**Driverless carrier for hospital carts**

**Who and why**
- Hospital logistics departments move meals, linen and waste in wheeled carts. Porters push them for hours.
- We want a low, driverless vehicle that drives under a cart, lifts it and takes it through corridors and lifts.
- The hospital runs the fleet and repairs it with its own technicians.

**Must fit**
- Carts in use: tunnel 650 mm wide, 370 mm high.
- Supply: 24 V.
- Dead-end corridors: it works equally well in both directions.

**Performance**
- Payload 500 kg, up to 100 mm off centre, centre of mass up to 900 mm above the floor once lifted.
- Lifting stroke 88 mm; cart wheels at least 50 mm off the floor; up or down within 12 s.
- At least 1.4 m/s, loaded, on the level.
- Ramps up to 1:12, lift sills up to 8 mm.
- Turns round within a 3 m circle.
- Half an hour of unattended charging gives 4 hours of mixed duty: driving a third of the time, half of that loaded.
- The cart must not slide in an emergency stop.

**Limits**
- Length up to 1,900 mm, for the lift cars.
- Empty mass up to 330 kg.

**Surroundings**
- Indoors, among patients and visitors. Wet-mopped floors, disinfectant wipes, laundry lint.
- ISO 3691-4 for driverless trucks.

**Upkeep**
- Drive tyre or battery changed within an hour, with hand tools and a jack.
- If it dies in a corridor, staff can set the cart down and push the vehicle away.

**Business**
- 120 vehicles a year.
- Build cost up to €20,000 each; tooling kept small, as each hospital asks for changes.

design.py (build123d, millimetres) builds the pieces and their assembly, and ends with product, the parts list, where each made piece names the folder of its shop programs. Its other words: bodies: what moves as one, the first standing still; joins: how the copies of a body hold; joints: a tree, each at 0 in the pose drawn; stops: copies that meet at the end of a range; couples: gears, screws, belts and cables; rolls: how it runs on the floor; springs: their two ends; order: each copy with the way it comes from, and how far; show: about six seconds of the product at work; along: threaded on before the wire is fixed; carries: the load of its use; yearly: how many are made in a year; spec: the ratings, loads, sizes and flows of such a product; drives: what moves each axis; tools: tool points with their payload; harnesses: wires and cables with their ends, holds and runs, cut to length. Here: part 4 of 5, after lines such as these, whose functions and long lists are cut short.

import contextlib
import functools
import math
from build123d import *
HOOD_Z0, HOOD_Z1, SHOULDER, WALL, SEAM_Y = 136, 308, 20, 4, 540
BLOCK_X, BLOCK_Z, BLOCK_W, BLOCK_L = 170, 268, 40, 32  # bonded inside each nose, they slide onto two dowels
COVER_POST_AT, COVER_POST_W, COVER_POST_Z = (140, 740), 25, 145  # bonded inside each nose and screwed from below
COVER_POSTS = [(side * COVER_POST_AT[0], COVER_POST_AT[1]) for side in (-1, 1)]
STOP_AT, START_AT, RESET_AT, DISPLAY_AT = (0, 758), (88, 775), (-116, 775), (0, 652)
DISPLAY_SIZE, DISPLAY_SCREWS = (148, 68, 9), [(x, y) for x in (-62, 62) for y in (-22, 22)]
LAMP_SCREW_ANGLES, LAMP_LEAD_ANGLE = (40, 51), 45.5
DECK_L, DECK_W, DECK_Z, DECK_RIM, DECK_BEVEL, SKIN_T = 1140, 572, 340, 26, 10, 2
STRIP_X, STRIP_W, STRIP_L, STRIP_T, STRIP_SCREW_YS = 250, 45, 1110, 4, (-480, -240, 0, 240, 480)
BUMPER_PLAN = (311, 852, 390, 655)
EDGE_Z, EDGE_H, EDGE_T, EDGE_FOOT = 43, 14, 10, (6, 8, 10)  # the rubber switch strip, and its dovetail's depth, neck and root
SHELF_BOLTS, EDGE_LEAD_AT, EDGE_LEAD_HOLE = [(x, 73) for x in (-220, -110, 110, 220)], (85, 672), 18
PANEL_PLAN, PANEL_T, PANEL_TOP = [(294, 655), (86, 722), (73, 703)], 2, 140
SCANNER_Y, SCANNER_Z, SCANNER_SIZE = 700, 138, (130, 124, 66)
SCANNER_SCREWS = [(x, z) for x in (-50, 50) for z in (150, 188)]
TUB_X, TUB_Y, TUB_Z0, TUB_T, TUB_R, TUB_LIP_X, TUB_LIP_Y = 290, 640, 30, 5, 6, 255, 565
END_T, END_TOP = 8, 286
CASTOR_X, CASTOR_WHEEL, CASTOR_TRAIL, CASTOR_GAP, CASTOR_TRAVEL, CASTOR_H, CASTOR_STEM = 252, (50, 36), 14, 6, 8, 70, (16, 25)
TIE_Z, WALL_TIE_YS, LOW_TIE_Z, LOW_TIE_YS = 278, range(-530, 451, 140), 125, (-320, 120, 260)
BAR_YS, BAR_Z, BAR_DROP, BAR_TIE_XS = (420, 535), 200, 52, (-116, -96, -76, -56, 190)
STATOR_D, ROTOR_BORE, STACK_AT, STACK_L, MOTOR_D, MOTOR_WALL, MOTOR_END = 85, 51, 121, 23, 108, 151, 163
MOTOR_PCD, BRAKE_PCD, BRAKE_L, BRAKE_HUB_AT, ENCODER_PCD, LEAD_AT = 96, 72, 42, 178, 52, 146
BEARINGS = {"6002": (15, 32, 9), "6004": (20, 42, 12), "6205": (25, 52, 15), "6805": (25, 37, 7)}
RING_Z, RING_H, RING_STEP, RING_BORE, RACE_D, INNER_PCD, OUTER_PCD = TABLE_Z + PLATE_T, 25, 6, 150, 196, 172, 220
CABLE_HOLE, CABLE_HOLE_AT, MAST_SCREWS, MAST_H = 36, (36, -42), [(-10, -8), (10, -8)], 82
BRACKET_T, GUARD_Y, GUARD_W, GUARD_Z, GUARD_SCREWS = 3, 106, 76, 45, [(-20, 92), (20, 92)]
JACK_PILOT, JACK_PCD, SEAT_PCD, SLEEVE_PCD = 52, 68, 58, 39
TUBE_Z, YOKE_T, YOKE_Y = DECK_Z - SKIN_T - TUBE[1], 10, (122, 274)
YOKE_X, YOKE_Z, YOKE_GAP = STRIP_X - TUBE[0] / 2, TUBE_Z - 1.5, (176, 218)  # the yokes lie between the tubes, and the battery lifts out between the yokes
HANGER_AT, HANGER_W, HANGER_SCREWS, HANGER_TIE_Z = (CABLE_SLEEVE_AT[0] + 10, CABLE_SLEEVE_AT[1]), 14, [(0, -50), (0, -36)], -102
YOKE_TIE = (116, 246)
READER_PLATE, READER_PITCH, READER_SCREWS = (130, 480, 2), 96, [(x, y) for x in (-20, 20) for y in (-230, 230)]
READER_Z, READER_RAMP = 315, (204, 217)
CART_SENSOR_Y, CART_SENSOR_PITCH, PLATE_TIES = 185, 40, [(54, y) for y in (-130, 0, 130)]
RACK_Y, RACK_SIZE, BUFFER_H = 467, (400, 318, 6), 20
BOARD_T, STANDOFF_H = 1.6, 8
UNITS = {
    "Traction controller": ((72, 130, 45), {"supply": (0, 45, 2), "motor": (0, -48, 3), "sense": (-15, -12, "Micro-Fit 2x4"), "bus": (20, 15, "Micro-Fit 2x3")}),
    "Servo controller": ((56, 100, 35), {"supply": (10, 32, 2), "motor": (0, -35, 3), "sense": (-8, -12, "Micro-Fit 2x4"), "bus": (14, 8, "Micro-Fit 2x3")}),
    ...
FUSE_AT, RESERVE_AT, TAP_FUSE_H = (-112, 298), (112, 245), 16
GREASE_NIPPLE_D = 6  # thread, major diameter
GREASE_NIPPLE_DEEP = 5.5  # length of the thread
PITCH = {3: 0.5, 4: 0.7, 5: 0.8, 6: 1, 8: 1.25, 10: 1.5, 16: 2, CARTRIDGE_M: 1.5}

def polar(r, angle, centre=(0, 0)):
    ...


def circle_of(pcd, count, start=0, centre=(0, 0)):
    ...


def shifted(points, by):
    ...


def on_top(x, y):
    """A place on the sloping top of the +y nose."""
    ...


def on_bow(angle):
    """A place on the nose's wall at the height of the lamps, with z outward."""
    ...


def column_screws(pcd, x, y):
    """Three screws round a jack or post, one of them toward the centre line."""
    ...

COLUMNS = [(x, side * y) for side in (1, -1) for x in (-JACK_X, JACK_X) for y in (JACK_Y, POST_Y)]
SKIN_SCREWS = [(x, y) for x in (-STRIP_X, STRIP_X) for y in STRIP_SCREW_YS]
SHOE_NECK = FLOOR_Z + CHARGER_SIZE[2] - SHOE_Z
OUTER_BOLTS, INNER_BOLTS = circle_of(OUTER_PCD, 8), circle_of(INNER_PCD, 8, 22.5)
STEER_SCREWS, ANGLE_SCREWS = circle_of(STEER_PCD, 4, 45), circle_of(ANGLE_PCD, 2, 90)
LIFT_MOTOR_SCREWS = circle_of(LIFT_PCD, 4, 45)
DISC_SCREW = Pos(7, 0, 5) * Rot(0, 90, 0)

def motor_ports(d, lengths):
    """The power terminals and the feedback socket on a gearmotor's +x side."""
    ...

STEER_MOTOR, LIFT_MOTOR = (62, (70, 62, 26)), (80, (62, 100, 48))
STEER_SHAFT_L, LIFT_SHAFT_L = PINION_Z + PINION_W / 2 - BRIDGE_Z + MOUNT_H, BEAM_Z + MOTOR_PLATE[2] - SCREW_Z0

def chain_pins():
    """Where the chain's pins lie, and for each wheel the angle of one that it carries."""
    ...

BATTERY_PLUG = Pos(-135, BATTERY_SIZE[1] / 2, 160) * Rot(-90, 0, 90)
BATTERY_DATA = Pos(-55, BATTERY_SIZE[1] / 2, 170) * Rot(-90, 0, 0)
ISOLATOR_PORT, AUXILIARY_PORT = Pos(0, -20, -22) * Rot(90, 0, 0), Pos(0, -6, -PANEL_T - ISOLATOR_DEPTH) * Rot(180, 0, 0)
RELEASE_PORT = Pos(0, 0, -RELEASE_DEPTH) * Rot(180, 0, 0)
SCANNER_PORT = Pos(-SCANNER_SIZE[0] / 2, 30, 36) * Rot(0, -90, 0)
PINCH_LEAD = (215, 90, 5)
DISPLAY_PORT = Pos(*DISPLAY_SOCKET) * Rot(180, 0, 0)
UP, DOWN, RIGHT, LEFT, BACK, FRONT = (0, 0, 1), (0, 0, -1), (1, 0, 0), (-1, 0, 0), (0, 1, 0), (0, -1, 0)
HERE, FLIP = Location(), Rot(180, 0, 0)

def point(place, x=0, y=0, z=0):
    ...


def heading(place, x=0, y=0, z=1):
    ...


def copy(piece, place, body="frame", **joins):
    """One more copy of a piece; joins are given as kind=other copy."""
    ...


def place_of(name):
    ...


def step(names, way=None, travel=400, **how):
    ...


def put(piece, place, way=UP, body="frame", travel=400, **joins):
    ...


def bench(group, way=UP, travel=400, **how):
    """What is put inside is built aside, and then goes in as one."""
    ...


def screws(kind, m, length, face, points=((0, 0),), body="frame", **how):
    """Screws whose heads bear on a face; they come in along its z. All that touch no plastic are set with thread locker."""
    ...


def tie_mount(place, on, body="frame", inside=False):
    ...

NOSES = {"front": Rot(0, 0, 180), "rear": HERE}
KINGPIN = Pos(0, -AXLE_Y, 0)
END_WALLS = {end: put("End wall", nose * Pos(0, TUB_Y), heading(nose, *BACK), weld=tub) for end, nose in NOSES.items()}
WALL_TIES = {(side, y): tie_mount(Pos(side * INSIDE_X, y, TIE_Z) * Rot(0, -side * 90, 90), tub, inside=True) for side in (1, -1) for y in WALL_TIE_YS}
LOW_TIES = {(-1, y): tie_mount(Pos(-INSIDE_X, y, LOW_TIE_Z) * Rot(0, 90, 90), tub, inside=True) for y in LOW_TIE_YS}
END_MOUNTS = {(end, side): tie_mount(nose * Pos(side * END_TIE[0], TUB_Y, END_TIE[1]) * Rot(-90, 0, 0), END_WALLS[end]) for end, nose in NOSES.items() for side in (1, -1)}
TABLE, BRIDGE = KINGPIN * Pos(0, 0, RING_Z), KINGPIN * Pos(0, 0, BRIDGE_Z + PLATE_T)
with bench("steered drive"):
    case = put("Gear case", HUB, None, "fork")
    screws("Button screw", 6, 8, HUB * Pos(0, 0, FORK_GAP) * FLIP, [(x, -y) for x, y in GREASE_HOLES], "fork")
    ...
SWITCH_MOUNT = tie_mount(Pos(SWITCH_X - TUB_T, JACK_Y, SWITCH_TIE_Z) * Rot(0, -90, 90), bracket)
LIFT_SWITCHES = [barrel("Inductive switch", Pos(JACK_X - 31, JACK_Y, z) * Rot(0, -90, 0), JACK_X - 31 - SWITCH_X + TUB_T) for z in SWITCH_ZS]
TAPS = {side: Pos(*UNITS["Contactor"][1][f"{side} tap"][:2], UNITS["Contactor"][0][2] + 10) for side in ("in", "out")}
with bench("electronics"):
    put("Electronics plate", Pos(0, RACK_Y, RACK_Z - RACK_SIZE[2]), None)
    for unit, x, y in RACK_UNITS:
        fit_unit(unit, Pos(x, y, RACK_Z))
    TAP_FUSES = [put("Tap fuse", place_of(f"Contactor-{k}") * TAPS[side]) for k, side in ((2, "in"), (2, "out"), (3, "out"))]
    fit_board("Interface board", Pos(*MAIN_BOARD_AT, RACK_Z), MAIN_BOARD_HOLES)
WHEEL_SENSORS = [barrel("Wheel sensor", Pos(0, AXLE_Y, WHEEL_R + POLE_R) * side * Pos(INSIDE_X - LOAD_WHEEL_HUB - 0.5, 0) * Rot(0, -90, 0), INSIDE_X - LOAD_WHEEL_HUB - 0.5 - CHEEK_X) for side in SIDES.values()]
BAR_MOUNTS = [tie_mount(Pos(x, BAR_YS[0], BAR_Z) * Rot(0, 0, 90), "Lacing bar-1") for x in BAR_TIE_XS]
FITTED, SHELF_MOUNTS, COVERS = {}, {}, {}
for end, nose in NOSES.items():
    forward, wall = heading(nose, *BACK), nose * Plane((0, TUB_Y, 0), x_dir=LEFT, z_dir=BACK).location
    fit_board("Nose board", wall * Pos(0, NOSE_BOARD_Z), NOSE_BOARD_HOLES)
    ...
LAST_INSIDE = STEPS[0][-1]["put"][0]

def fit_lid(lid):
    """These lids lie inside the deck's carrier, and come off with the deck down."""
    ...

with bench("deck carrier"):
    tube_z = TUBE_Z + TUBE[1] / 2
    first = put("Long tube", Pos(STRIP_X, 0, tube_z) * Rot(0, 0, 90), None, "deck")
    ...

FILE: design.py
YOKE_TOP, PLATE_TOP = Pos(0, 0, YOKE_Z + YOKE_T), Pos(0, 0, READER_Z + READER_PLATE[2])
screws("Cap screw", 5, 20, YOKE_TOP, [p for column in COLUMNS for p in column_screws(SLEEVE_PCD, *column)], "deck")
put("Cable hanger", YOKE_TOP * Pos(*HANGER_AT), UP, "deck")
screws("Cap screw", 4, 10, YOKE_TOP * Pos(*HANGER_AT, BRACKET_T), HANGER_SCREWS, "deck")
YOKE_MOUNT = tie_mount(YOKE_TOP * Pos(*YOKE_TIE) * Rot(0, 0, 90), across[-1], "deck")
fit_lid("Battery lid")
put("Reader plate", Pos(0, 0, READER_Z), UP, "deck")
screws("Cap screw", 4, 10, YOKE_TOP * Pos(0, 0, READER_PLATE[2]), READER_SCREWS, "deck")
PLATE_MOUNTS = [tie_mount(PLATE_TOP * Pos(*p) * Rot(0, 0, 90), "Reader plate-1", "deck") for p in PLATE_TIES]
put("Tag reader", PLATE_TOP, UP, "deck")
screws("Button screw", 4, 6, PLATE_TOP * Pos(0, 0, 3), circle_of(READER_PITCH, 2, 90), "deck")
for y in (-CART_SENSOR_Y, CART_SENSOR_Y):
    put("Cart sensor", PLATE_TOP * Pos(0, y) * Rot(0, 0, 90), UP, "deck")
    screws("Button screw", 4, 6, PLATE_TOP * Pos(0, y, 3), circle_of(CART_SENSOR_PITCH, 2), "deck")
fit_lid("Bay lid")

# The deck's skin, with its window and rubber strips, is screwed to the carrier.
with bench("deck skin"):
    skin = put("Deck skin", Pos(0, 0, DECK_Z), None, "deck")
    put("Tag window", Pos(0, 0, DECK_Z - SKIN_T), DOWN, "deck", glue=skin)
    step([copy("Deck strip", Pos(x, 0, DECK_Z), "deck", glue=skin) for x in (-STRIP_X, STRIP_X)], UP)
screws("Button screw", 4, 8, Pos(0, 0, DECK_Z), SKIN_SCREWS, "deck")

# A nose cover slides under the hood plate and onto two dowels. Two screws from below free it, also under a cart; the fuse block lies behind the rear one.
for end, nose in NOSES.items():
    step([copy("Dowel 6x20", nose * Pos(x, TUB_Y - END_T, BLOCK_Z) * Rot(-90, 0, 0), press=END_WALLS[end]) for x in (-BLOCK_X, BLOCK_X)], heading(nose, *BACK))
    with bench(f"{end} nose cover", heading(nose, *BACK)):
        cover = COVERS[end] = put("Nose cover" if end == "front" else "Display cover", nose, None)
        step([copy("Cover block", nose * Pos(x, TUB_Y, BLOCK_Z), glue=cover) for x in (-BLOCK_X, BLOCK_X)], DOWN)
        for at in COVER_POSTS:
            place = nose * Pos(*at, COVER_POST_Z)
            put("Insert", place * FLIP, DOWN, press=put("Cover post", place, DOWN, glue=cover))  # the knurled insert is melted in
        for lamp, angles in (("Left lamp", LAMP_SCREW_ANGLES), ("Right lamp", [180 - a for a in LAMP_SCREW_ANGLES])):
            put(lamp, nose, heading(nose * on_bow(sum(angles) / 2)))
            for angle in angles:
                screws("Button screw", 4, 10, nose * on_bow(angle) * Pos(0, 0, -WALL) * FLIP)
        top = nose * on_top(*STOP_AT)
        put("Stop legend", top, heading(top))
        for pieces, at, lift, nut in ((("Stop button", "Stop button head"), STOP_AT, 1, "Button nut M22"), (("Start button", "Start button cap"), START_AT, 0, "Button nut M22"),
                                      (("Reset button", "Reset button cap"), RESET_AT, 0, "Button nut M16")):
            top = nose * on_top(*at)
            step([copy(piece, top * Pos(0, 0, lift)) for piece in pieces], heading(top))
            put(nut, top * Pos(0, 0, -WALL) * FLIP, heading(top, *DOWN), travel=60)
        if end == "rear":
            top = on_top(*DISPLAY_AT)
            step([display := copy("Display", top), copy("Display glass", top, glue=display), copy("Display keys", top, glue=display)], heading(top))
            screws("Cap screw", 3, 10, top * Pos(0, 0, -WALL) * FLIP, DISPLAY_SCREWS)
    screws("Button screw", 5, 10, nose * Pos(0, 0, COVER_POST_Z - PANEL_T) * Rot(0, 180, 0), COVER_POSTS, path=[[0, 0, -25], heading(nose, 0, 200, 0)])


# ================================================================ wiring
# Battery, 24 V -> main fuse 100 A -> isolator -> fuse block. Charging shoes, 75 A -> contactor 3 -> fuse block: 20 minutes give 4 hours at 160 W.
#   Nothing branches off ahead of the isolator. Its auxiliary pole opens the logic rail, so that all three contactors drop, also on a live dock.
# Drive rail, through a 50 A fuse and contactors 1 and 2 in series: traction controller 35 A (motor, encoder), servo controller 1 5 A (steering motor),
#   servo controller 2 20 A (lift motor and its brake). Contactor 1 closes first, and a resistor across contactor 2 charges the drives' capacitors.
# Power leads are silicone for 180 C. Size, rating and fuse: 16 mm2 100 A, 100; 10 mm2 75 A, 50; 6 mm2 54 A, 40; 2.5 mm2 31 A, 25; 1.5 mm2 23 A, 10.
#   The resistor's two leads and the dock supply each start at a tap fuse. The AWG12 phases bear 38 A.
# Logic rail, 24 V 6 A from the converter, fused on the interface board: safety controller with brake and coils 3 A; computer, radio and drive logic 3 A;
#   each nose 2 A; sensors 1 A. The converter's second input hangs on the shoes, so a dock wakes a vehicle whose battery has cut off.
# The safety controller reads scanners, stop buttons, bumpers, the deck's pinch strip, wheel sensors, lift switches and the two steering switches.
#   Its test pulses TEST1 and TEST2 feed two contacts of each stop button and the contactors' mirror contacts.
#   It feeds the coils of contactors 1 and 2, the drives' STO inputs and both poles of the traction brake.
#   The steering switches set the drive wheel's speed limit, and FIELD1 to FIELD4, two opposed pairs, the scanners' stop field beyond the bumper:
#     steering   limit     flank swings at   loaded stop down 1:12, with 0.15 s of reaction   field
#     to 4       1.6 m/s   0.14 m/s          2.1 m, or 2.6 with a tenth of the brake lost     3.0 m
#     to 15      0.8 m/s   0.25 m/s          0.6 m                                            0.9 m
#     beyond     0.2 m/s   0.24 m/s          0.1 m                                            0.3 m; docking has a narrow one
#   So the flanks, which no scanner sees, stay under the 0.3 m/s of ISO 3691-4, and a dead switch gives the lower limit.
# The key switch in the front panel moves the brake from the safety controller to the reserve supply, and KEY then bars the drives. The brake stays on:
#   the reserve reaches it through a third contact of both stop buttons, and only while the front start button is held.
# The interface board reads the lift switches, the cart sensors and the mirror contact of contactor 3, and drives that contactor and the loudspeaker.
# A nose board reads its ultrasonic sensors, and drives its lamps. Angle encoder, tag reader, display and battery talk CAN.
# Each board socket that carries CAN has a TVS array beside it. The interface board's two-pin Micro-Fits, J1 and J4, both carry 24 V and ground;
#   the release loop, J16, is a JST VH and the loudspeaker, J13, a JST XA, so neither lead fits a supply.
BUS, GUARDS = ["GND", "CANH", "CANL"], ["OSSD1", "OSSD2", "STOP1", "STOP2", "EDGE"]
TESTS, FIELDS, STO = ["TEST1", "TEST2"], ["FIELD1", "FIELD2", "FIELD3", "FIELD4"], ["STO1", "STO2"]
RELEASE_LOOP = {"_R": ["RESERVE+", "RELEASE_R"], "_F": ["RELEASE_R", "RELEASE"], "": ["RELEASE_IN", "RELEASE_OUT"]}  # to the rear, to the front, and on a nose board


def trunk(end=""):
    return [f"+24V{end}", *BUS, *[net + end for net in ("SCAN_A", "SCAN_B", *GUARDS)], "RESET", *TESTS, *FIELDS, *RELEASE_LOOP[end]]


def three_wire(*signals):
    return [net for signal in signals for net in ("+24V_S", "GND", signal)]


MAIN_PINS = {
    "J1": ["+24V", "GND"],
    "J2": ["+24V_G", *BUS, *[net + end for end in ("_F", "_R") for net in GUARDS], "RESET", "RIGHT_A", "RIGHT_B", "LEFT_A", "LEFT_B", "AHEAD1", "COIL1", "COIL2", "PINCH", "AHEAD2"],
    "J3": ["+24V_C", *BUS, "SCAN_A_F", "SCAN_B_F", "SCAN_A_R", "SCAN_B_R", "AUDIO", "GND"],
    "J4": ["+24V_C", "GND"],
    "J5": ["COIL1", "GND", "TEST1", "MIRROR1", "COIL2", "GND", "TEST2", "MIRROR2", "+24V_C", "COIL3", "+24V_S", "MIRROR3"],
    "J6": ["+24V_C", *BUS, *STO],
    "J7": trunk("_F"),
    "J8": trunk("_R"),
    "J9": ["+24V_S", *BUS, *three_wire("AHEAD1", "AHEAD2")],
    "J10": three_wire("LOWERED", "RAISED"),
    "J11": ["+24V_S", "GND", "RIGHT_A", "RIGHT_B", "+24V_S", "GND", "LEFT_A", "LEFT_B"],
    "J12": ["+24V_S", *BUS, "+24V_S", "CART_F", "+24V_S", "CART_R", "PINCH", "GND"],
    "J13": ["SPK_P", "SPK_N"],
    "J14": ["+24V_S", *BUS],
    "J15": [*TESTS, *FIELDS, *STO, "MIRROR1", "MIRROR2", "LOWERED", "RAISED"],
    "J16": ["RESERVE+", "RELEASE"],
}
NOSE_PINS = {
    "J1": trunk(),
    "J2": ["+24V", "GND", "SCAN_A", "SCAN_B", "OSSD1", "OSSD2", *FIELDS],
    "J3": [*three_wire("SONAR1", "SONAR2", "DOCK"), "GND"],
    "J4": ["+24V_S", *BUS, *three_wire("SONAR3", "SONAR4"), "GND", "GND"],
    "J5": ["EDGE", "GND"],
    "J6": ["TEST1", "STOP1", "TEST2", "STOP2", "+24V", "START", "+24V", "RESET", "+24V", "LAMP_L", "+24V", "LAMP_R", "+24V", *BUS, *RELEASE_LOOP[""]],
}
HARNESSES = []
HEAVY, CHARGING, RUN_AMPS, CHARGE_AMPS = "10 mm2 silicone", "16 mm2 silicone", 45, 75
COLOURS = ["brown", "blue", "black", "white", "grey", "pink", "green", "yellow", "red", "violet", "orange",
           "white-green", "brown-green", "white-yellow", "yellow-brown", "white-grey", "grey-brown", "white-pink", "pink-brown", "white-blue"]


def plug(ref, board="Interface board-1"):
    return {"board": board, "ref": ref, "keyed": "numbered sleeve"}


def mouth(name, at, kind, high=10):
    place = place_of(name) * at
    by = {"by": "ferrule", "pitch": 10} if isinstance(kind, int) else {"by": kind, "keyed": "numbered sleeve"}
    return {"on": name, "at": point(place, z=high), "out": heading(place), "row": heading(place, *RIGHT), **by}


def port(name, terminal):
    size, ports = UNITS[name.rpartition("-")[0]]
    x, y, kind = ports[terminal]
    return mouth(name, Pos(x, y, size[2]), kind)


def lead(name, at, out=UP, by="lead", **more):
    return {"on": name, "by": by, "at": point(place_of(name), *at), "out": heading(place_of(name), *out), **more}


def tie(mount, d):
    return {"tie": mount, "at": point(place_of(mount), z=5.2 + d / 2), "along": heading(place_of(mount), *RIGHT)}


def laced(k, x, d, under=False):
    return {"tie": f"Lacing bar-{k}", "at": [x, BAR_YS[k - 1], BAR_Z - TUB_T - 0.2 - d / 2 if under else BAR_Z + 0.2 + d / 2], "along": RIGHT}


def wall_ties(side, ys, d):
    return {f"wall {y}": tie(WALL_TIES[side, y], d) for y in ys}


def along_wall(ys):
    return {"via": [stop for y in ys for stop in (WALL_TIE_YS.step + 2, f"wall {y}")][1:], "cover": "ties"}


def wires(nets, a, b, size="AWG24", amps=0.1, first=(1, 1)):
    """Single wires, pin for pin."""
    return [[net, f"{a}.{first[0] + k}", f"{b}.{first[1] + k}", f"{size} {'red' if '+' in net else 'black' if net in ('GND', 'B-') else COLOURS[3 + (first[0] + k) % 5]}", amps] for k, net in enumerate(nets)]


def cable(nets, a, b, d, first=(1, 1), kind="0.14 sensor cable", amps=0.1):
    """A sheathed cable, pin for pin; its first two cores carry the supply, and those of the release loop the brake's 1 A."""
    return {"kind": f"{len(nets)}x{kind}", "d": d, "from": a, "to": b,
            "cores": [[net, str(first[0] + k), str(first[1] + k), COLOURS[k], amps if k < 2 else 1 if "RELEASE" in net else 0.02] for k, net in enumerate(nets)]}


def harness(name, ends, runs, holds=None, after=LAST_INSIDE, **conductors):
    HARNESSES.append({"name": name, "after": after, "ends": ends, "holds": holds or {}, "runs": runs, **conductors})


def link(name, a, b, way, nets, size, amps, cover=None, **holds):
    """Wires straight from one terminal or plug to another."""
    run = ["a", *way, "b"]
    harness(name, {"a": a, "b": b}, [{"via": run, "cover": cover} if cover else run], holds, wires=wires(nets, "a", "b", size, amps))


def trunk_cable(end, a, b):
    return cable([here if here == there else f"{here}>{there}" for here, there in zip(trunk(end), trunk())], a, b, 9.1, kind="0.25 twisted-pair cable", amps=0.9)


# Power
BLOCK, FUSE, SAFETY = "Fuse block-1", "Main fuse-1", "Safety controller-1"
TRACTION, STEERING, LIFTING = "Traction controller-1", "Servo controller-1", "Servo controller-2"
PHASES, HALLS, BRAKE_LEADS = ["U", "V", "W"], ["+5V", "GND", "H1", "H2", "H3"], ["BRAKE+", "BRAKE-"]
# With contacts for 16 mm2, the SB50 plug is rated 120 A.
harness("Battery leads", {"battery": {**mouth("Battery-1", BATTERY_PLUG, "SB50", 0), "amps": 120}, "fuse": port(FUSE, "in"), "block": port(BLOCK, "battery")},
        [["battery", 165, "fuse"], ["battery", 235, "bar", 135, "block"]], {"bar": tie(BAR_MOUNTS[0], 8)},
        wires=wires(["B+"], "battery", "fuse", CHARGING, CHARGE_AMPS) + wires(["B-"], "battery", "block", CHARGING, CHARGE_AMPS, (2, 1)))
harness("Isolator leads", {"fuse": port(FUSE, "out"), "switch": mouth("Isolator-1", ISOLATOR_PORT, 2), "block": port(BLOCK, "isolator")},
        [["fuse", 315, [-110, 320, 200], [-210, 370, 235], "wall", 300, [-225, 590, 235], [-200, 640, 190], "switch"], ["switch", 170, [-170, 636, 172], [-125, 605, 160], "block"]],
        {"wall": tie(WALL_TIES[-1, 450], 8)}, wires=wires(["F+"], "fuse", "switch", CHARGING, CHARGE_AMPS) + wires(["S+"], "switch", "block", CHARGING, CHARGE_AMPS, (2, 1)))
link("Contactor feed", port(BLOCK, "contactor"), port("Contactor-1", "in"), [95], ["R+"], HEAVY, RUN_AMPS)
link("Contactor link", port("Contactor-1", "out"), port("Contactor-2", "in"), [115], ["K+"], HEAVY, RUN_AMPS)
link("Drive rail", port("Contactor-2", "out"), port(BLOCK, "drives"), [125], ["D+"], HEAVY, RUN_AMPS)
FUSED_IN, FUSED_OUT, FUSED_DOCK = [mouth(name, Pos(0, 0, TAP_FUSE_H), 1) for name in TAP_FUSES]
harness("Precharge", {"resistor": port("Precharge resistor-1", "ends"), "in": FUSED_IN, "out": FUSED_OUT}, [["resistor", 110, "in"], ["resistor", 185, [-18, 470, 195], "out"]],
        wires=wires(["PRE_K+"], "resistor", "in", "1.5 mm2 silicone", 1) + wires(["PRE_D+"], "resistor", "out", "1.5 mm2 silicone", 1, (2, 1)))
link("Traction supply", port(BLOCK, "traction"), port(TRACTION, "supply"), [135], ["T+", "B-"], "6 mm2 silicone", 35)
link("Steering supply", port(BLOCK, "steering"), port(STEERING, "supply"), [150], ["ST+", "B-"], "1.5 mm2", 5)
link("Lift supply", port(BLOCK, "lift"), port(LIFTING, "supply"), [70], ["L+", "B-"], "2.5 mm2 silicone", 20)
link("Converter supply", port(BLOCK, "logic"), port("Converter-1", "in"), [175, [-25, 515, 140]], ["C+", "B-"], "1.5 mm2", 7)
link("Dock supply", FUSED_DOCK, port("Converter-1", "dock"), [165, [5, 385, 170]], ["DOCK+"], "1.5 mm2 silicone", 5)
harness("Logic supply", {"switch": mouth("Isolator-1", AUXILIARY_PORT, 2), "board": plug("J1"), **{pole: port("Converter-1", pole) for pole in ("plus", "minus")}},
        [{"via": ["switch", 175, [-170, 590, 140], "bar -110", 122, "bar 10"], "cover": "twisted"}, ["bar 10", 150, "plus"], ["bar 10", 190, "board"], ["board", 75, "minus"]],
        {f"bar {x}": laced(2, x, 4.5, under=True) for x in (-110, 10)},
        wires=wires(["LOGIC+"], "plus", "switch", "AWG18", 5) + wires(["+24V"], "switch", "board", "AWG18", 5, (2, 1)) + wires(["GND"], "minus", "board", "AWG18", 5, (1, 2)))
link("Charge link", port("Contactor-3", "in"), port(BLOCK, "dock"), [190, [-58, 435, 178]], ["S+"], CHARGING, CHARGE_AMPS)
harness("Charging", {**{name: lead(f"Charging shoe-{k}", (0, 0, SHOE_NECK + 6.8), LEFT, "ring M8", row=UP) for k, name in ((1, "plus"), (2, "minus"))},
                     "contactor": port("Contactor-3", "out"), "block": port(BLOCK, "charge")},
        [["plus", 218, [-252, -10, 92], "t1"], ["minus", 168, [-247, 40, 92], "t1"], ["t1", 145, "t2"],
         ["t2", 315, [-200, 322, 150], [-80, 338, 175], "contactor"], ["t2", 290, [-200, 315, 170], [-105, 375, 205], "bar", 135, "block"]],
        {"t1": tie(LOW_TIES[-1, 120], 16), "t2": tie(LOW_TIES[-1, 260], 16), "bar": tie(BAR_MOUNTS[1], 8)},
        wires=wires(["CH+"], "plus", "contactor", CHARGING, CHARGE_AMPS) + wires(["B-"], "minus", "block", CHARGING, CHARGE_AMPS))

# Motors. The traction leads rise through the slewing ring and lie round the mast in a spiral, which winds and unwinds with the steering.
STEER_PORTS = {name: mouth("Steering motor-1", *spot) for name, spot in motor_ports(*STEER_MOTOR).items()}
LIFT_PORTS = {name: mouth("Lift motor-1", *spot) for name, spot in motor_ports(*LIFT_MOTOR).items()}
POWER_WALL, SIGNAL_WALL = WALL_TIE_YS[2:-1], WALL_TIE_YS[:-1]
SPIRAL = [point(BRIDGE, *polar(50 + 7 * k, -135 - 45 * k), 31 - 2.25 * k) for k in range(9)]


def inline_plugs(out, mate):
    """The two plug pairs on the bridge, where the drive module parts from the frame."""
    return {name: {"on": "Drive bridge-1", "by": kind, "at": point(BRIDGE, -182, y, 7), "out": out, "row": BACK, "mates": f"{mate}.{name}", "fitted_in_place": out == RIGHT}
            for name, kind, y in (("phase plug", "MR60", 112), ("feedback plug", "Micro-Fit 2x5", 72))}


def motor_plug(out, mate):
    """The plug pair on the gear lid, where the stator's own leads end."""
    edge = KINGPIN * Pos(108, -70, 133) * Rot(-19, 0, 0)
    return {"on": "Gear lid-1", "by": "MR60", "at": point(edge), "out": heading(edge, *out), "row": RIGHT, "mates": f"{mate}.motor plug", "fitted_in_place": out == DOWN}


def traction_cores(phases, feedback, motor, brake, encoder):
    """brake gives the two ends of the brake's wires, and their first pins."""
    return (wires(PHASES, phases, motor, "AWG12 silicone", 30) + wires(BRAKE_LEADS, *brake[:2], "AWG22 flex", 1, brake[2:]),
            [cable([*HALLS, "A", "B", "Z"], feedback, encoder, 4.4, kind="0.14 screened robot cable")])


harness("Stator leads", {"motor plug": motor_plug(DOWN, "Drive leads"),
                         **{phase: lead("Traction stator-1", (-39.5, 8 * k, LEAD_AT + 1.5 - STACK_AT), LEFT) for k, phase in enumerate(PHASES, -1)}},
        [["motor plug", length, point(KINGPIN, 128, -96, 104), phase] for phase, length in zip(PHASES, (120, 130, 135))], after=STEER_SWITCHES[-1],
        wires=[w for pin, phase in enumerate(PHASES, 1) for w in wires([phase], "motor plug", phase, "AWG12 silicone", 30, (pin, 1))])
single, sheathed = traction_cores("phase plug", "feedback plug", "motor plug", ("feedback plug", "brake", 9, 1), "encoder")
harness("Drive leads", {**inline_plugs(RIGHT, "Motors"), "motor plug": motor_plug(UP, "Stator leads"),
                        "brake": lead("Brake-1", (-43.5, 0, 26), LEFT), "encoder": lead("Motor encoder-1", (-22, 0, 6), LEFT)},
        [["phase plug", 140, "bridge"], ["feedback plug", 105, "bridge"], {"via": ["bridge", 625, *SPIRAL[::-1], "mast"], "cover": "braid"},
         ["mast", 165, point(TABLE, *CABLE_HOLE_AT, 40), point(TABLE, *CABLE_HOLE_AT), "table"], ["table", 65, "motor plug"],
         ["table", 140, point(KINGPIN, 160, -62, 185), "brake"], ["table", 170, point(KINGPIN, 165, -66, 180), point(KINGPIN, 203, -52, 152), "encoder"]],
        {"bridge": tie(BRIDGE_MOUNTS[0], 13), "mast": tie(MAST_MOUNT, 13), "table": tie(TABLE_MOUNT, 12)}, STEER_SWITCHES[-1], wires=single, cables=sheathed)
single, sheathed = traction_cores("phases", "feedback", "phase plug", ("key", "feedback plug", 7, 9), "feedback plug")
single += (wires(["SAFE+", "SAFE-", "TEST1", "KEY"], "safety", "key", "AWG22", 1) + wires(["+24V_G", "GND"], "safety", "reserve", "AWG22", 0.2, (5, 1))
           + wires(["RESERVE+"], "reserve", "loop", "AWG22", 1, (3, 1)) + wires(["RELEASE"], "loop", "key", "AWG22", 1, (2, 5)) + wires(["RESERVE-"], "reserve", "key", "AWG22", 1, (4, 6)))
harness("Motors", {"phases": port(TRACTION, "motor"), "feedback": port(TRACTION, "sense"), "steer": port(STEERING, "motor"), "halls": port(STEERING, "sense"),
                   **inline_plugs(LEFT, "Drive leads"), "steering motor": STEER_PORTS["motor"], "steering halls": STEER_PORTS["sense"],
                   "safety": port(SAFETY, "brake"), "loop": plug("J16"), "reserve": port("Reserve supply-1", "io"), "key": mouth("Release switch-1", RELEASE_PORT, "Micro-Fit 2x4")},
        [["phases", 295, [-130, 360, 195], "wall 310"], ["feedback", 285, [-140, 385, 200], "wall 310"],
         ["steer", 255, [-185, 375, 200], "wall 310"], ["halls", 255, [-190, 395, 200], "wall 310"],
         along_wall(POWER_WALL), {"via": ["wall -110", 275, [-272, -205, 200], "low"], "cover": "ties"},
         ["low", 175, [-215, -368, 108], "steering motor"], ["low", 185, [-210, -366, 88], "steering halls"], ["wall -250", 140, "phase plug"], ["wall -250", 180, "feedback plug"],
         {"via": ["safety", 100, "bar", 315, [-130, 400, 250], [-230, 370, 270], "wall 310"], "cover": "braid"}, ["loop", 225, [60, 440, 200], "bar"],
         {"via": ["wall -250", 260, [-240, -295, 250], [-150, -290, 215], "reserve"], "cover": "braid"},
         {"via": ["wall -250", 142, "wall -390", 142, "wall -530", 255, [-265, -595, 240], [-225, -605, 160], "key"], "cover": "braid"}],
        {**wall_ties(-1, POWER_WALL, 15), **wall_ties(-1, WALL_TIE_YS[:2], 6), "low": tie(LOW_TIES[-1, -320], 8), "bar": laced(1, -25, 6)},
        wires=single + wires([f"ST_{net}" for net in PHASES], "steer", "steering motor", "1 mm2", 5),
        cables=sheathed + [cable([f"ST_{net}" for net in HALLS], "halls", "steering halls", 4.2, kind="0.14 screened cable")])
link("Lift phases", port(LIFTING, "motor"), LIFT_PORTS["motor"], [200, [-125, 490, 200], "bar", 170], PHASES, "2.5 mm2 silicone", 18, "braid", bar=tie(BAR_MOUNTS[2], 9))
link("Lift feedback", port(LIFTING, "sense"), LIFT_PORTS["sense"], [245, [-130, 505, 215], "bar", 170], HALLS + BRAKE_LEADS, "AWG24", 0.5, "braid", bar=tie(BAR_MOUNTS[3], 5))

# Between the units on the electronics plate
harness("Safety link", {"a": plug("J2"), "b": port(SAFETY, "io")}, [["a", 115, "b"]],
        wires=wires(MAIN_PINS["J2"][:2], "a", "b", "AWG20", 1.8) + wires(MAIN_PINS["J2"][2:], "a", "b", amps=0.2, first=(3, 3)))
link("Safety outputs", plug("J15"), port(SAFETY, "outputs"), [120], MAIN_PINS["J15"], "AWG24", 0.05)
link("Computer link", plug("J3"), port("Computer-1", "io"), [110], MAIN_PINS["J3"], "AWG24", 0.6, "twisted")
link("Radio supply", plug("J4"), port("Radio-1", "supply"), [85], MAIN_PINS["J4"], "AWG24", 0.2)
link("Battery data", plug("J14"), mouth("Battery-1", BATTERY_DATA, "Micro-Fit 2x2"), [375, [60, 312, 175], [-45, 290, 215]], MAIN_PINS["J14"], "AWG24", 0.1, "twisted")
harness("Coils", {"board": plug("J5"), **{f"k{k}": port(f"Contactor-{k}", "coil") for k in (1, 2, 3)}},
        [["board", 110, "fork"], ["fork", 175, [5, 510, 170], "k1"], ["fork", 65, "k2"], ["fork", 100, "k3"]], {"fork": {"at": [35, 425, 165], "along": LEFT}},
        wires=[w for k in (1, 2, 3) for w in wires(MAIN_PINS["J5"][4 * k - 4:4 * k], "board", f"k{k}", amps=0.2, first=(4 * k - 3, 1))])
harness("Drive bus", {"board": plug("J6"), "traction": port(TRACTION, "bus"), "steering": port(STEERING, "bus"), "lift": port(LIFTING, "bus")},
        [{"via": run, "cover": "twisted"} for run in (["board", 220, [10, 412, 150], "traction"], ["traction", 100, "steering"], ["steering", 195, [-135, 470, 160], "lift"])],
        wires=[w for a, b in (("board", "traction"), ("traction", "steering"), ("steering", "lift")) for w in wires(MAIN_PINS["J6"], a, b)])
harness("Network", {"a": port("Computer-1", "net"), "b": port("Radio-1", "net")}, [["a", 140, "b"]], cables=[{"kind": "Cat6", "d": 5, "from": "a", "to": "b"}])
for k, (side, way) in enumerate((("left", [150, "bar 90", 115, "bar -20", 115, "bar -130", 155]), ("right", [215, [185, 560, 240]])), 1):
    harness(f"{side.title()} antenna", {"a": port("Radio-1", side), "b": mouth(f"Antenna-{k}", FLIP, "SMA", 22)}, [["a", *way, "b"]],
            {stop: laced(2, int(stop[4:]), 3) for stop in way if isinstance(stop, str)}, cables=[{"kind": "coax", "d": 2.8, "from": "a", "to": "b"}])

# Signals, along the +x wall
SENSOR_TAIL = (0, 0, 50)
harness("Signals", {"trunk": plug("J7"), "steering": plug("J9"), "voice": plug("J13"), "nose": plug("J1", "Nose board-1"),
                    **{f"switch {k}": lead(name, SENSOR_TAIL) for k, name in enumerate(STEER_SWITCHES, 1)},
                    "angle": lead("Angle encoder-1", (18, 0, 26), RIGHT), "speaker": lead("Loudspeaker-1", (0, 22.5, 26), BACK)},
        [*[[end, length, [185, 468, 172], "bar"] for end, length in (("trunk", 155), ("steering", 175), ("voice", 185))], {"via": ["bar", 175, "wall 310"], "cover": "ties"},
         along_wall(SIGNAL_WALL), ["wall 170", 320, [250, 85, 230], [190, 55, 100], "speaker"], ["wall -250", 165, "bridge"],
         ["bridge", 125, [170, -415, 298], "switch 1"], ["bridge", 145, [165, -408, 300], "switch 2"], ["bridge", 95, "angle"],
         ["wall -530", 330, [255, -590, 255], [205, -636, 225], [150, -685, 222], "nose"]],
        {**wall_ties(1, SIGNAL_WALL, 12), "bar": tie(BAR_MOUNTS[4], 12), "bridge": tie(BRIDGE_MOUNTS[1], 8)},
        wires=wires(MAIN_PINS["J13"], "voice", "speaker", amps=0.5),
        cables=[trunk_cable("_F", "trunk", "nose"), cable(MAIN_PINS["J9"][:4], "steering", "angle", 4, kind="0.14 twisted-pair cable"),
                cable(MAIN_PINS["J9"][4:7], "steering", "switch 1", 3.3, (5, 1)), cable(MAIN_PINS["J9"][7:], "steering", "switch 2", 3.3, (8, 1))])
harness("Rear trunk", {"a": plug("J8"), "b": plug("J1", "Nose board-2")}, [["a", 385, [115, 535, 160], [60, 612, 178], [-25, 672, 180], "b"]], cables=[trunk_cable("_R", "a", "b")])
harness("Lift switches", {"board": plug("J10"), "lowered": lead(LIFT_SWITCHES[0], SENSOR_TAIL), "raised": lead(LIFT_SWITCHES[1], SENSOR_TAIL)},
        [["board", 195, [150, 330, 145], "bracket"], ["bracket", 105, [105, 210, 150], "lowered"], ["bracket", 190, [95, 210, 200], "raised"]], {"bracket": tie(SWITCH_MOUNT, 6)},
        cables=[cable(MAIN_PINS["J10"][:3], "board", "lowered", 3.3), cable(MAIN_PINS["J10"][3:], "board", "raised", 3.3, (4, 1))])
harness("Wheel sensors", {"board": plug("J11"), "right": lead(WHEEL_SENSORS[0], SENSOR_TAIL), "left": lead(WHEEL_SENSORS[1], SENSOR_TAIL)},
        [["board", 150, [140, 410, 135], "right"], ["board", 185, "bar 100", 105, "bar 0", 210, [-75, 448, 180], "left"]], {f"bar {x}": laced(1, x, 4) for x in (100, 0)},
        cables=[cable(MAIN_PINS["J11"][:4], "board", "right", 3.6), cable(MAIN_PINS["J11"][4:], "board", "left", 3.6, (5, 1))])
harness("Deck", {"board": plug("J12"), "reader": lead("Tag reader-1", (20, 40, 9), BACK), "pinch": lead("Pinch strip-1", PINCH_LEAD, LEFT),
                 **{end: lead(f"Cart sensor-{k}", (0, -14, 12), FRONT) for k, end in enumerate(NOSES, 1)}},
        [{"via": ["board", 275, [195, 505, 215], [240, 505, 250], "wall"], "cover": "braid"}, {"via": ["wall", 305, [205, 378, 235], [148, 320, 172], "foot", 145, [122, 290, 300], "head", 140, "y3"], "cover": "braid"},
         ["y3", 105, "rear"], ["y3", 105, "reader"], ["y3", 190, [110, 85, 322], "pinch"], ["y3", 131, "y2", 131, "y1", 80, "front"]],
        {"wall": tie(WALL_TIES[1, 450], 9), **{f"y{k}": tie(mount, d) for k, (mount, d) in enumerate(zip(PLATE_MOUNTS, (3, 3, 8)), 1)},
         "foot": {"tie": "Cable hanger-1", "at": point(place_of("Cable hanger-1"), -HANGER_W / 2 - 4.7, 0, HANGER_TIE_Z), "along": UP}, "head": tie(YOKE_MOUNT, 8)}, "Cart sensor-2",
        cables=[cable(MAIN_PINS["J12"][:4], "board", "reader", 4, kind="0.14 twisted-pair robot cable"),
                *[cable(MAIN_PINS["J12"][pin - 1:pin + 1], "board", end, 3, (pin, 1), "0.14 robot cable") for end, pin in zip((*NOSES, "pinch"), (5, 7, 9))]])

# Each nose
for k, (end, nose) in enumerate(NOSES.items(), 1):
    board, title, cover = f"Nose board-{k}", end.title(), COVERS[end]
    link(f"{title} scanner", plug("J2", board), mouth(f"Scanner-{k}", SCANNER_PORT, "Micro-Fit 2x5"), [175, point(nose, -50, 715, 215), point(nose, -100, 728, 200)], NOSE_PINS["J2"], "AWG24", 0.3, "twisted")
    harness(f"{title} bumper", {"a": plug("J5", board), "b": lead(f"Safety edge-{k}", (0, BUMPER_PLAN[1] - EDGE_T - EDGE_FOOT[0], EDGE_Z), FRONT)},
            [["a", 290, point(nose, 85, 682, 170), point(nose, *EDGE_LEAD_AT, 70), point(nose, *EDGE_LEAD_AT, 45), "shelf", 115, "b"]],
            {"shelf": tie(SHELF_MOUNTS[end], 3)}, cables=[cable(NOSE_PINS["J5"], "a", "b", 3)])
    for side, ref, name, lengths in ((1, "J3", "left", (80, 175, 145, 125)), (-1, "J4", "right", (110, 180, 155, 135))):
        ends, runs, cables, pin = {"board": plug(ref, board)}, [["board", lengths[0], "wall"]], [], 1
        for fitting, length in zip(FITTED[end, side], lengths[1:]):
            count, tail = (4, -14) if fitting.startswith("Service") else (3, -24)
            if not fitting.startswith(("Isolator", "Release")):
                ends[fitting] = lead(fitting, (0, 0, tail), DOWN)
                runs.append(["wall", length, point(place_of(fitting), 0, -35, tail - 22), fitting])
                cables.append(cable(NOSE_PINS[ref][pin - 1:pin - 1 + count], "board", fitting, 3.3, (pin, 1)))
            pin += count
        harness(f"{title} {name} panel", ends, runs, {"wall": tie(END_MOUNTS[end, side], 7)}, cables=cables)
    lamps = {name: mouth(f"{name.title()} lamp-{k}", on_bow(angle) * FLIP, "JST PH 2", 6) for name, angle in (("left", LAMP_LEAD_ANGLE), ("right", 180 - LAMP_LEAD_ANGLE))}
    buttons = {name: lead(f"{name.title()} button-{k}", (0, -r, z), FRONT, "screw", pitch=4, row=heading(nose * on_top(0, 0)))
               for name, r, z in (("stop", 10.5, -28), ("start", 10.5, -26), ("reset", 7.5, -22))}
    display = {"display": mouth("Display-1", DISPLAY_PORT, "Micro-Fit 2x2")} if end == "rear" else {}
    pads = {name: {"by": "tape", "on": cover, "at": point(nose * on_top(x, y), z=-WALL - r), "along": heading(nose * on_top(x, y), *way)}
            for name, x, y, r, way in (("middle", 0, 705, 4, BACK), ("left pad", 190, 720, 1.5, RIGHT), ("right pad", -190, 720, 1.5, RIGHT),
                                       ("left tape", 95, 720, 1.5, RIGHT), ("right tape", -95, 720, 1.5, RIGHT))}
    pins = {"stop": (1, 4), "start": (5, 6), "reset": (7, 8), "left": (9, 10), "right": (11, 12), **{name: (13, 16) for name in display}}
    release = wires(["RELEASE_IN"], "board", "stop", amps=1, first=(17, 5))
    if end == "front":
        release += wires(["RELEASE_HOLD"], "stop", "start", amps=1, first=(6, 3)) + wires(["RELEASE_OUT"], "start", "board", amps=1, first=(4, 18))
    else:
        release += wires(["RELEASE_OUT"], "stop", "board", amps=1, first=(6, 18))
    # The lead lies in a loop above the scanner, so that the cover comes far enough off for a hand to reach its plug.
    harness(f"{title} cover", {"board": plug("J6", board), **buttons, **lamps, **display},
            [{"via": ["board", 300, point(nose, 60, 695, 230), point(nose, 120, 680, 245), point(nose, 65, 662, 255), "middle"], "cover": "braid"},
             ["middle", 50, "stop"], ["middle", 125, "start"], ["middle", 155, "reset"],
             *[["middle", 130, f"{name} tape", 96, f"{name} pad", 140, name] for name in lamps], *[["middle", 70, name] for name in display]], pads,
            wires=[w for name, (a, b) in pins.items() for w in wires(NOSE_PINS["J6"][a - 1:b], "board", name, first=(a, 1))] + release)


# ================================================================ pieces
def made(material, finish, *names):
    return {name: {"folder": name.lower().replace(" ", "_"), "material": material, "finish": finish} for name in names}


def bought(name, material, finish, grams, threads=()):
    return {"bought": name, "material": material, "finish": finish, "grams": grams, **({"threads": threads} if threads else {})}


def thread(d, z0, z1, points=((0, 0),), pitch=None, male=False, place=HERE):
    return [{"male": male, "d": d, "pitch": pitch or PITCH[d], "from": point(place, x, y, z0), "to": point(place, x, y, z1)} for x, y in points]


def lamp_threads(angles):
    return [t for a in angles for t in thread(4, 0, 6.8, place=on_bow(a))]


TRACTION_MOTOR = "frameless brushless motor 85 x 23, 24 V winding, 2.4 N m at 3060 rpm, 750 W"
# The brake gives 1200 N at the tyre: it stops 790 kg from 1.6 m/s in 0.85 m on the level and 1.8 m down 1:12, and holds it there with a factor of 1.8.
# The bumpers, 36 up and 402 beyond an axle, clear the sharp foot of a 1:12 ramp, which takes 34.
BRAKE = "spring-applied brake 6 N m, 24 V 24 W, bore 14, with flange"
MOTOR_ENCODER = "kit encoder 44 mm, 5 V, 1024 lines with commutation tracks"
DRIVE_WHEEL = "polyurethane drive wheel 200 x 70, bore 25 with keyway, 1000 kg"
LOAD_WHEEL = "polyurethane wheel 200 x 50, bore 25, ball-bearing, cast iron, 850 kg"
SLEWING_RING = "sealed four-point ball slewing ring 150 x 254 x 29, 125 outside teeth of module 2"
STEERING_MOTOR = "brushless planetary gearbox motor 62 mm, 24 V 100 W, 60:1, 50 rpm, 14 N m, with Hall sensors"
LIFTING_MOTOR = "brushless planetary gearbox motor 80 mm, 24 V 400 W, 20:1, 150 rpm, 22 N m, with brake, Hall sensors and worm manual override"
ABSOLUTE_ENCODER = "multiturn absolute encoder 36 mm, 24 V, CAN"
THRUST_BEARING = "thrust ball bearing 51105, 25 x 42 x 11"
CHAIN_IDLER = "idler sprocket 06B-1, 15 teeth, on a ball bearing with spacer hub, bore 10"
CASTOR = "low machine swivel castor 50 x 36, polyurethane on steel, stem M16 x 25, 250 kg"
SCANNER = "safety laser scanner, 190 degrees, four switched sets of warning and stop fields, stop fields to 4 m, 24 V 8 W"
RELEASE_SWITCH = "key switch 22 mm, maintained, 2 changeover and 1 NC, 24 V 3 A, one-piece with plug"
ULTRASONIC = "ultrasonic sensor M18 x 1, 24 V, PNP, with lead"
STOP_BUTTON = "emergency stop button 22 mm, 40 mm head, twist release, 3 NC, one-piece"
START_BUTTON = "push button 22 mm with guard ring, white, momentary, 2 NO, 24 V 3 A"
RESET_BUTTON = "push button 16 mm, green, 1 NO, 24 V"
DISPLAY = "operator panel with text display and keys, 24 V 3 W, CAN"

PIECES = {
    **made("mild steel S235", "dark grey paint", "Tub", "End wall", "Lift beam", "Motor beam", "Wheel fork", "Wheel roof", "Ledge", "Castor plate",
           "Long tube", "Cross tube", "Lift yoke", "Cable sleeve"),
    **made("mild steel S235", "#1c1c1e paint", "Nose carrier", "Scanner bracket", "Hood plate", "Drive lid", "Battery lid", "Bay lid", "Chain cover"),
    **made("mild steel S235", "zinc steel", "Drive bridge", "Turntable", "Cable mast", "Motor plate", "Switch bracket", "Battery tray", "Battery strap",
           "Lacing bar", "Nut sleeve", "Guide sleeve", "Reader plate", "Splash guard", "Cable hanger", "Fuse plate"),
    **made("free-cutting steel 11SMnPb30", "zinc steel", "Jack housing", "Post seat", "Wheel spacer", "Axle spacer", "Idler post", "Winding shaft",
           "Castor cartridge", "Castor plunger"),
    **made("steel C45", "blackened steel", "Load axle", "Lift screw", "Steering pinion", "Encoder pinion"),
    **made("steel C45", "ground steel", "Guide post"),
    **made("alloy steel 42CrMo4", "steel", "Drive axle"),
    **made("case-hardening steel 16MnCr5", "steel", "Output gear", "Lay gear", "Layshaft", "Rotor shaft"),
    **made("ductile iron", "#3d5a80 paint", "Gear case"),
    **made("aluminium 6061-T6", "aluminium", "Gear lid", "Fork leg", "Motor housing", "Steering mount", "Electronics plate"),
    **made("aluminium 6063-T6", "black anodised aluminium", "Bumper rail"),
    **made("aluminium 6063-T6", "aluminium", "Side rim", "Short rim", "End rim"),
    **made("phosphor bronze", "bronze", "Lift nut"),
    **made("copper", "silver", "Charging shoe"),
    **made("stainless steel 304", "stainless steel", "Deck skin", "Skirt", "Winding skirt", "Left panel", "Release panel", "Right panel", "Switch panel",
           "Shoe spring", "Castor spring"),
    **made("ABS", "#202124 plastic", "Nose cover", "Display cover", "Side cover", "Cover block", "Cover post"),
    **made("ABS", "#cfcfcb plastic", "Tag window"),
    **made("rubber NBR", "#4a4946 rubber", "Deck strip"),
    **made("acetal (POM)", "white plastic", "Contact block"),
    **made("FR4", "green", "Interface board", "Nose board"),
    "Traction stator": bought(TRACTION_MOTOR, "laminated silicon steel", "copper", 465),
    "Traction rotor": bought(TRACTION_MOTOR, "steel", "nickel", 191),
    "Brake": bought(BRAKE, "steel", "zinc steel", 1100, thread(3, BRAKE_L, BRAKE_L - 8, circle_of(ENCODER_PCD, 2, 135))),
    "Brake disc": bought(BRAKE, "steel", "blackened steel", 80),
    "Motor encoder": bought(MOTOR_ENCODER, "PC", "black plastic", 20),
    "Encoder disc": bought(MOTOR_ENCODER, "aluminium", "aluminium", 5, thread(3, 0, -3, place=DISC_SCREW)),
    "Drive wheel": bought(DRIVE_WHEEL, "cast iron", "grey paint", 4400),
    "Drive tyre": bought(DRIVE_WHEEL, "polyurethane", "#a5552b plastic", 600),
    "Load wheel": bought(LOAD_WHEEL, "cast iron", "grey paint", 2989),
    "Load tyre": bought(LOAD_WHEEL, "polyurethane", "#a5552b plastic", 392),
    "Load wheel bearings": bought(LOAD_WHEEL, "bearing steel", "steel", 299),
    "Castor stem": bought(CASTOR, "steel", "zinc steel", 280, thread(CASTOR_STEM[0], CASTOR_STEM[1], 0, male=True)),
    "Castor fork": bought(CASTOR, "steel", "zinc steel", 190),
    "Castor wheel": bought(CASTOR, "steel", "#a5552b plastic", 350),
    "Magnet ring": bought("magnetic pole ring 62 x 90 x 8, 48 poles, read from the face", "steel", "blackened steel", 170),
    "Wheel sensor": bought("two-channel Hall speed sensor M12 x 1, 24 V, with lead", "brass", "nickel", 30, thread(12, 0, 46, pitch=1, male=True)),
    "Inductive switch": bought("inductive proximity switch M12 x 1, 24 V, PNP, 4 mm on all metals, with lead", "brass", "nickel", 30, thread(12, 0, 46, pitch=1, male=True)),
    "Shaft seal": bought("rotary shaft seal 30 x 47 x 7, type A, nbr", "rubber NBR", "black rubber", 12),
    "Slewing gear": bought(SLEWING_RING, "bearing steel", "steel", 3500),
    "Slewing ring": bought(SLEWING_RING, "bearing steel", "steel", 2400, thread(8, RING_STEP + RING_H, RING_STEP, INNER_BOLTS)),
    "Steering motor": bought(STEERING_MOTOR, "steel", "#b8321e paint", 2300, thread(5, 0, -12, STEER_SCREWS)),
    "Steering motor shaft": bought(STEERING_MOTOR, "steel", "steel", 100, thread(5, STEER_SHAFT_L, STEER_SHAFT_L - 14)),
    "Lift motor": bought(LIFTING_MOTOR, "steel", "#b8321e paint", 5800, thread(5, 0, -12, LIFT_MOTOR_SCREWS)),
    "Lift motor shaft": bought(LIFTING_MOTOR, "steel", "steel", 200, thread(6, LIFT_SHAFT_L, LIFT_SHAFT_L - 14)),
    "Lift motor worm": bought(LIFTING_MOTOR, "steel", "steel", 75),
    "Angle encoder": bought(ABSOLUTE_ENCODER, "aluminium", "black anodised aluminium", 110),
    "Angle encoder shaft": bought(ABSOLUTE_ENCODER, "stainless steel", "steel", 18),
    "Thrust housing washer": bought(THRUST_BEARING, "bearing steel 100Cr6", "ground steel", 22.2),
    "Thrust balls": bought(THRUST_BEARING, "bearing steel 100Cr6", "ground steel", 15),
    "Thrust shaft washer": bought(THRUST_BEARING, "bearing steel 100Cr6", "ground steel", 22.8),
    **{f"Bearing {number} {part} ring": {"bought": f"BEARING {number}"} for number in BEARINGS for part in ("inner", "outer")},
    "Guide bush": bought("wrapped composite bush 25 x 28 x 30", "steel with PTFE lining", "bronze", 27),
    "Wiper ring": bought("felt wiper ring 50 x 64 x 6", "felt", "grey felt", 3),
    "Grease nipple": bought("grease nipple M6, DIN 71412 B, 45 degrees", "zinc steel", "zinc steel", 6.1, thread(GREASE_NIPPLE_D, -GREASE_NIPPLE_DEEP, 0, male=True)),
    "Sprocket": bought("sprocket 06B-1, 15 teeth, bore 20, keyway 6", "steel C45", "steel", 140),
    "Idler": bought(CHAIN_IDLER, "steel", "steel", 70),
    "Idler hub": bought(CHAIN_IDLER, "steel", "steel", 14),
    "Chain": bought(f"roller chain 06B-1, simplex, {len(chain_pins()[0])} pitches", "steel", "grey steel", 870),
    "Bellows": bought("rubber bellows 34 x 58 with cuff 52, 135 long, closes to 30", "rubber NBR", "black rubber", 30),
    "Battery": bought("lithium iron phosphate battery 24 V 100 Ah with management system, protection, thermistor and two lifting handles", "steel", "#2f4f6f paint", 28000),
    "Main fuse": bought("fuse holder with a fuse of 100 A, 48 V DC", "PA6", "grey plastic", 90),
    "Tap fuse": bought("stud fuse holder M5 with a fuse of 10 A, 48 V DC", "PA6", "red plastic", 10, thread(5, 0, -7, male=True)),
    "Fuse block": bought("distribution block 125 A with fuses of 50, 40, 25, 10 and 10 A, 24 V", "PA6", "grey plastic", 420),
    "Contactor": bought("DC contactor 100 A with mirror contact, coil 24 V 4 W", "PA6", "#d8d8d2 plastic", 350, [t for tap in TAPS.values() for t in thread(5, 0, -10, place=tap)]),
    "Precharge resistor": bought("wirewound resistor in aluminium housing, 47 ohm 25 W", "aluminium", "gold anodised aluminium", 25),
    "Reserve supply": bought("buffer supply 24 V with its own 0.8 Ah NiMH battery, charger and 2 A fuse", "PC", "grey plastic", 450),
    "Traction controller": bought("brushless servo controller 24 V, 35 A, 80 A peak, CAN, with safe torque off", "aluminium", "black anodised aluminium", 650),
    "Servo controller": bought("brushless servo controller 24 V, 20 A, 40 A peak, CAN, with safe torque off and brake output", "aluminium", "black anodised aluminium", 300),
    "Safety controller": bought("two-channel safety controller with speed monitoring, test pulses and a two-pole 2 A brake output, 24 V 5 W", "PC", "#e8c020 plastic", 380),
    "Converter": bought("DC converter 24 V to 24 V, 150 W, two fused inputs with blocking diodes", "aluminium", "aluminium", 220),
    "Computer": bought("fanless vehicle computer, 24 V 15 W, CAN, RS-485, Ethernet, audio", "aluminium", "aluminium", 600),
    "Radio": bought("wireless network client, 24 V 5 W", "aluminium", "#2a6f97 paint", 250),
    "Antenna": bought("stud antenna 2.4 and 5 GHz, M12 x 1, SMA", "ASA", "black plastic", 30, thread(12, 0, -14, pitch=1, male=True)),
    "Tag reader": bought("RFID reader 13.56 MHz, 24 V 2 W, CAN, with lead", "PBT", "#2a6f97 plastic", 210),
    "Cart sensor": bought("magnetic reed sensor, 24 V, with lead", "PBT", "black plastic", 30),
    "Loudspeaker": bought("voice loudspeaker, square frame, 8 ohm 5 W", "steel", "blackened steel", 150),
    "Scanner": bought(SCANNER, "aluminium", "#d8c020 paint", 1500, thread(5, 0, -9, shifted(SCANNER_SCREWS, (0, -SCANNER_Z)), place=Plane.XZ.location)),
    "Scanner hood": bought(SCANNER, "PC", "#0c0c10 plastic", 500),
    "Ultrasonic sensor": bought(ULTRASONIC, "brass", "nickel", 55, thread(18, 0, -24, pitch=1, male=True)),
    "Transducer": bought(ULTRASONIC, "PBT", "#303030 plastic", 2),
    "Docking photocell": bought("photoelectric sensor M12 x 1, 24 V, PNP, with lead", "PBT", "#303030 plastic", 20, thread(12, 0, -24, pitch=1, male=True)),
    "Service socket": bought("panel socket M12, 4 pins, with cap and leads", "PA6", "black plastic", 15, thread(12, 0, -14, pitch=1, male=True)),
    "Isolator": bought("battery isolator switch 100 A, 48 V DC, with an auxiliary pole of 10 A, for a 22 mm hole", "PA6", "grey plastic", 120, thread(22, 0, 8, pitch=1.5, male=True)),
    "Isolator knob": bought("red knob with screw bezel M22 for an isolator", "PA6", "#c0281e plastic", 15, thread(22, 0, 8.5, pitch=1.5)),
    "Release switch": bought(RELEASE_SWITCH, "brass", "chrome", 50, thread(22, 0, -14, pitch=1.5, male=True)),
    "Release key": bought(RELEASE_SWITCH, "brass", "nickel", 15),
    "Safety edge": bought("rubber safety edge 10 x 13 with switch strip, 24 V, 8k2", "rubber EPDM", "black rubber", 160),
    "Left lamp": bought("amber LED corner lamp, left, 24 V 2 W, with brass inserts", "PC", "#ffab2e plastic", 35, lamp_threads(LAMP_SCREW_ANGLES)),
    "Right lamp": bought("amber LED corner lamp, right, 24 V 2 W, with brass inserts", "PC", "#ffab2e plastic", 35, lamp_threads([180 - a for a in LAMP_SCREW_ANGLES])),
    "Stop button": bought(STOP_BUTTON, "PA6", "#f2cf1d plastic", 30, thread(22, 0, -14, pitch=1.5, male=True)),
    "Stop button head": bought(STOP_BUTTON, "PA6", "#dc2f32 plastic", 14),
    "Stop legend": bought("yellow legend collar 66 with a raised rim, for a 22 mm stop button", "PC", "#f2cf1d plastic", 6),
    "Start button": bought(START_BUTTON, "PA6", "black plastic", 30, thread(22, 0, -14, pitch=1.5, male=True)),
    "Start button cap": bought(START_BUTTON, "PC", "white plastic", 6),
    "Reset button": bought(RESET_BUTTON, "PA6", "black plastic", 10, thread(16, 0, -14, pitch=1, male=True)),
    "Reset button cap": bought(RESET_BUTTON, "PC", "#2f7f78 plastic", 2),
    "Display": bought(DISPLAY, "ABS", "#3f82b8 plastic", 140, thread(3, 0, 7, DISPLAY_SCREWS)),
    "Display glass": bought(DISPLAY, "glass", "#5f8060 plastic", 6),
    "Display keys": bought(DISPLAY, "PET", "white plastic", 2),
    "Skirt clip": bought("clip-on edge guard 28 long, for 1.5 mm sheet", "PVC", "black plastic", 5),
    "Skirt trim": bought("clip-on edge guard 72 long, for 1.5 mm sheet", "PVC", "black plastic", 13),
    "Hole plug": bought("hole plug 30 mm, flat head 34", "PA6", "grey plastic", 2),
    "Skirt spacer": bought("spacer sleeve 5.3 x 12 x 10", "PA6", "black plastic", 1),
    "Antistatic strap": bought("conductive rubber earthing strap 24 x 2", "rubber", "black rubber", 8),
    "Rubber mount": bought("rubber buffer mount 16 x 20 M5, stud 5 mm and tapped hole", "rubber NR", "black rubber", 11, thread(5, 0, -TUB_T, male=True) + thread(5, BUFFER_H, BUFFER_H - 7)),
    "Standoff": bought("hexagon standoff M3 x 8, male and female", "brass", "nickel", 2, thread(3, 0, -6, male=True) + thread(3, STANDOFF_H, 1.5)),
    "Tie mount": bought("cable tie mount 19 x 19, for structural acrylic adhesive", "ABS", "black plastic", 1.6),
    "Turntable grommet": bought("rubber grommet for a 36 hole in 12 mm plate", "rubber EPDM", "black rubber", 8),
    "Nose grommet": bought("rubber grommet for an 18 hole in 4 mm sheet", "rubber EPDM", "black rubber", 2),
    "Battery pad": bought("self-adhesive rubber strip 30 x 4, 320 long, 40 Shore A", "rubber EPDM", "black rubber", 44),
    "Pinch strip": bought("self-adhesive miniature switch edge 9 x 5, made up as a frame, 24 V, 8k2", "rubber EPDM", "black rubber", 150),
    **{f"Low screw M5x{length}": bought(f"ultra-low head screw M5 x {length}, head 9 x 1.5", "steel", "blackened steel", 2, thread(5, 0, -length, male=True)) for length in (6, 12)},
    "Axle nut": bought("slotted lock nut KM4, M20 x 1, self-locking", "steel", "zinc steel", 20, thread(20, 0, 6, pitch=1)),
    "Lock nut M12": bought("hex lock nut M12x1, 17 across flats, 4 high", "brass", "nickel", 4, thread(12, 0, 4, pitch=1)),
    "Lock nut M18": bought("hex lock nut M18x1, 24 across flats, 4 high", "brass", "nickel", 8, thread(18, 0, 4, pitch=1)),
    "Button nut M22": bought("fixing ring M22 x 1.5", "PA6", "grey plastic", 3, thread(22, 0, 6, pitch=1.5)),
    "Button nut M16": bought("fixing ring M16 x 1", "PA6", "grey plastic", 2, thread(16, 0, 5, pitch=1)),
    "Nut M8": {"bought": "ISO4032 M8", "material": "brass", "finish": "brass"},
    "Washer M8": {"bought": "ISO7089 M8", "finish": "zinc steel"},
    "Clinch nut": {"bought": "CLINCH M5"},
    "Insert": {"bought": "INSERT M5x8"},
    "Dowel 4x16": {"bought": "ISO2338 4x16"},
    "Dowel 6x20": {"bought": "ISO2338 6x20"},
    "Shim ring": bought("support ring DIN 988 20 x 28 x 2", "steel", "steel", 5),
    "Inner spacer": bought("spacer sleeve 20 x 26 x 12", "steel", "steel", 20),
    "Outer spacer": bought("spacer sleeve 37 x 41.9 x 11.7", "steel", "steel", 28),
    "End washer": bought("shaft end washer 6.6 x 28 x 3", "steel", "zinc steel", 14),
    "Axle washer": bought("shaft end washer 6.6 x 32 x 3", "steel", "zinc steel", 18),
    "Pinion washer": bought("large washer 5.3 x 20 x 1.5", "steel", "zinc steel", 3),
    "Large washer M5": bought("large washer ISO 7093, 5.3 x 15 x 1", "steel", "blackened steel", 1.2),
    "Stop collar": bought("thick washer 8.4 x 25 x 5, hardened", "steel", "blackened steel", 18),
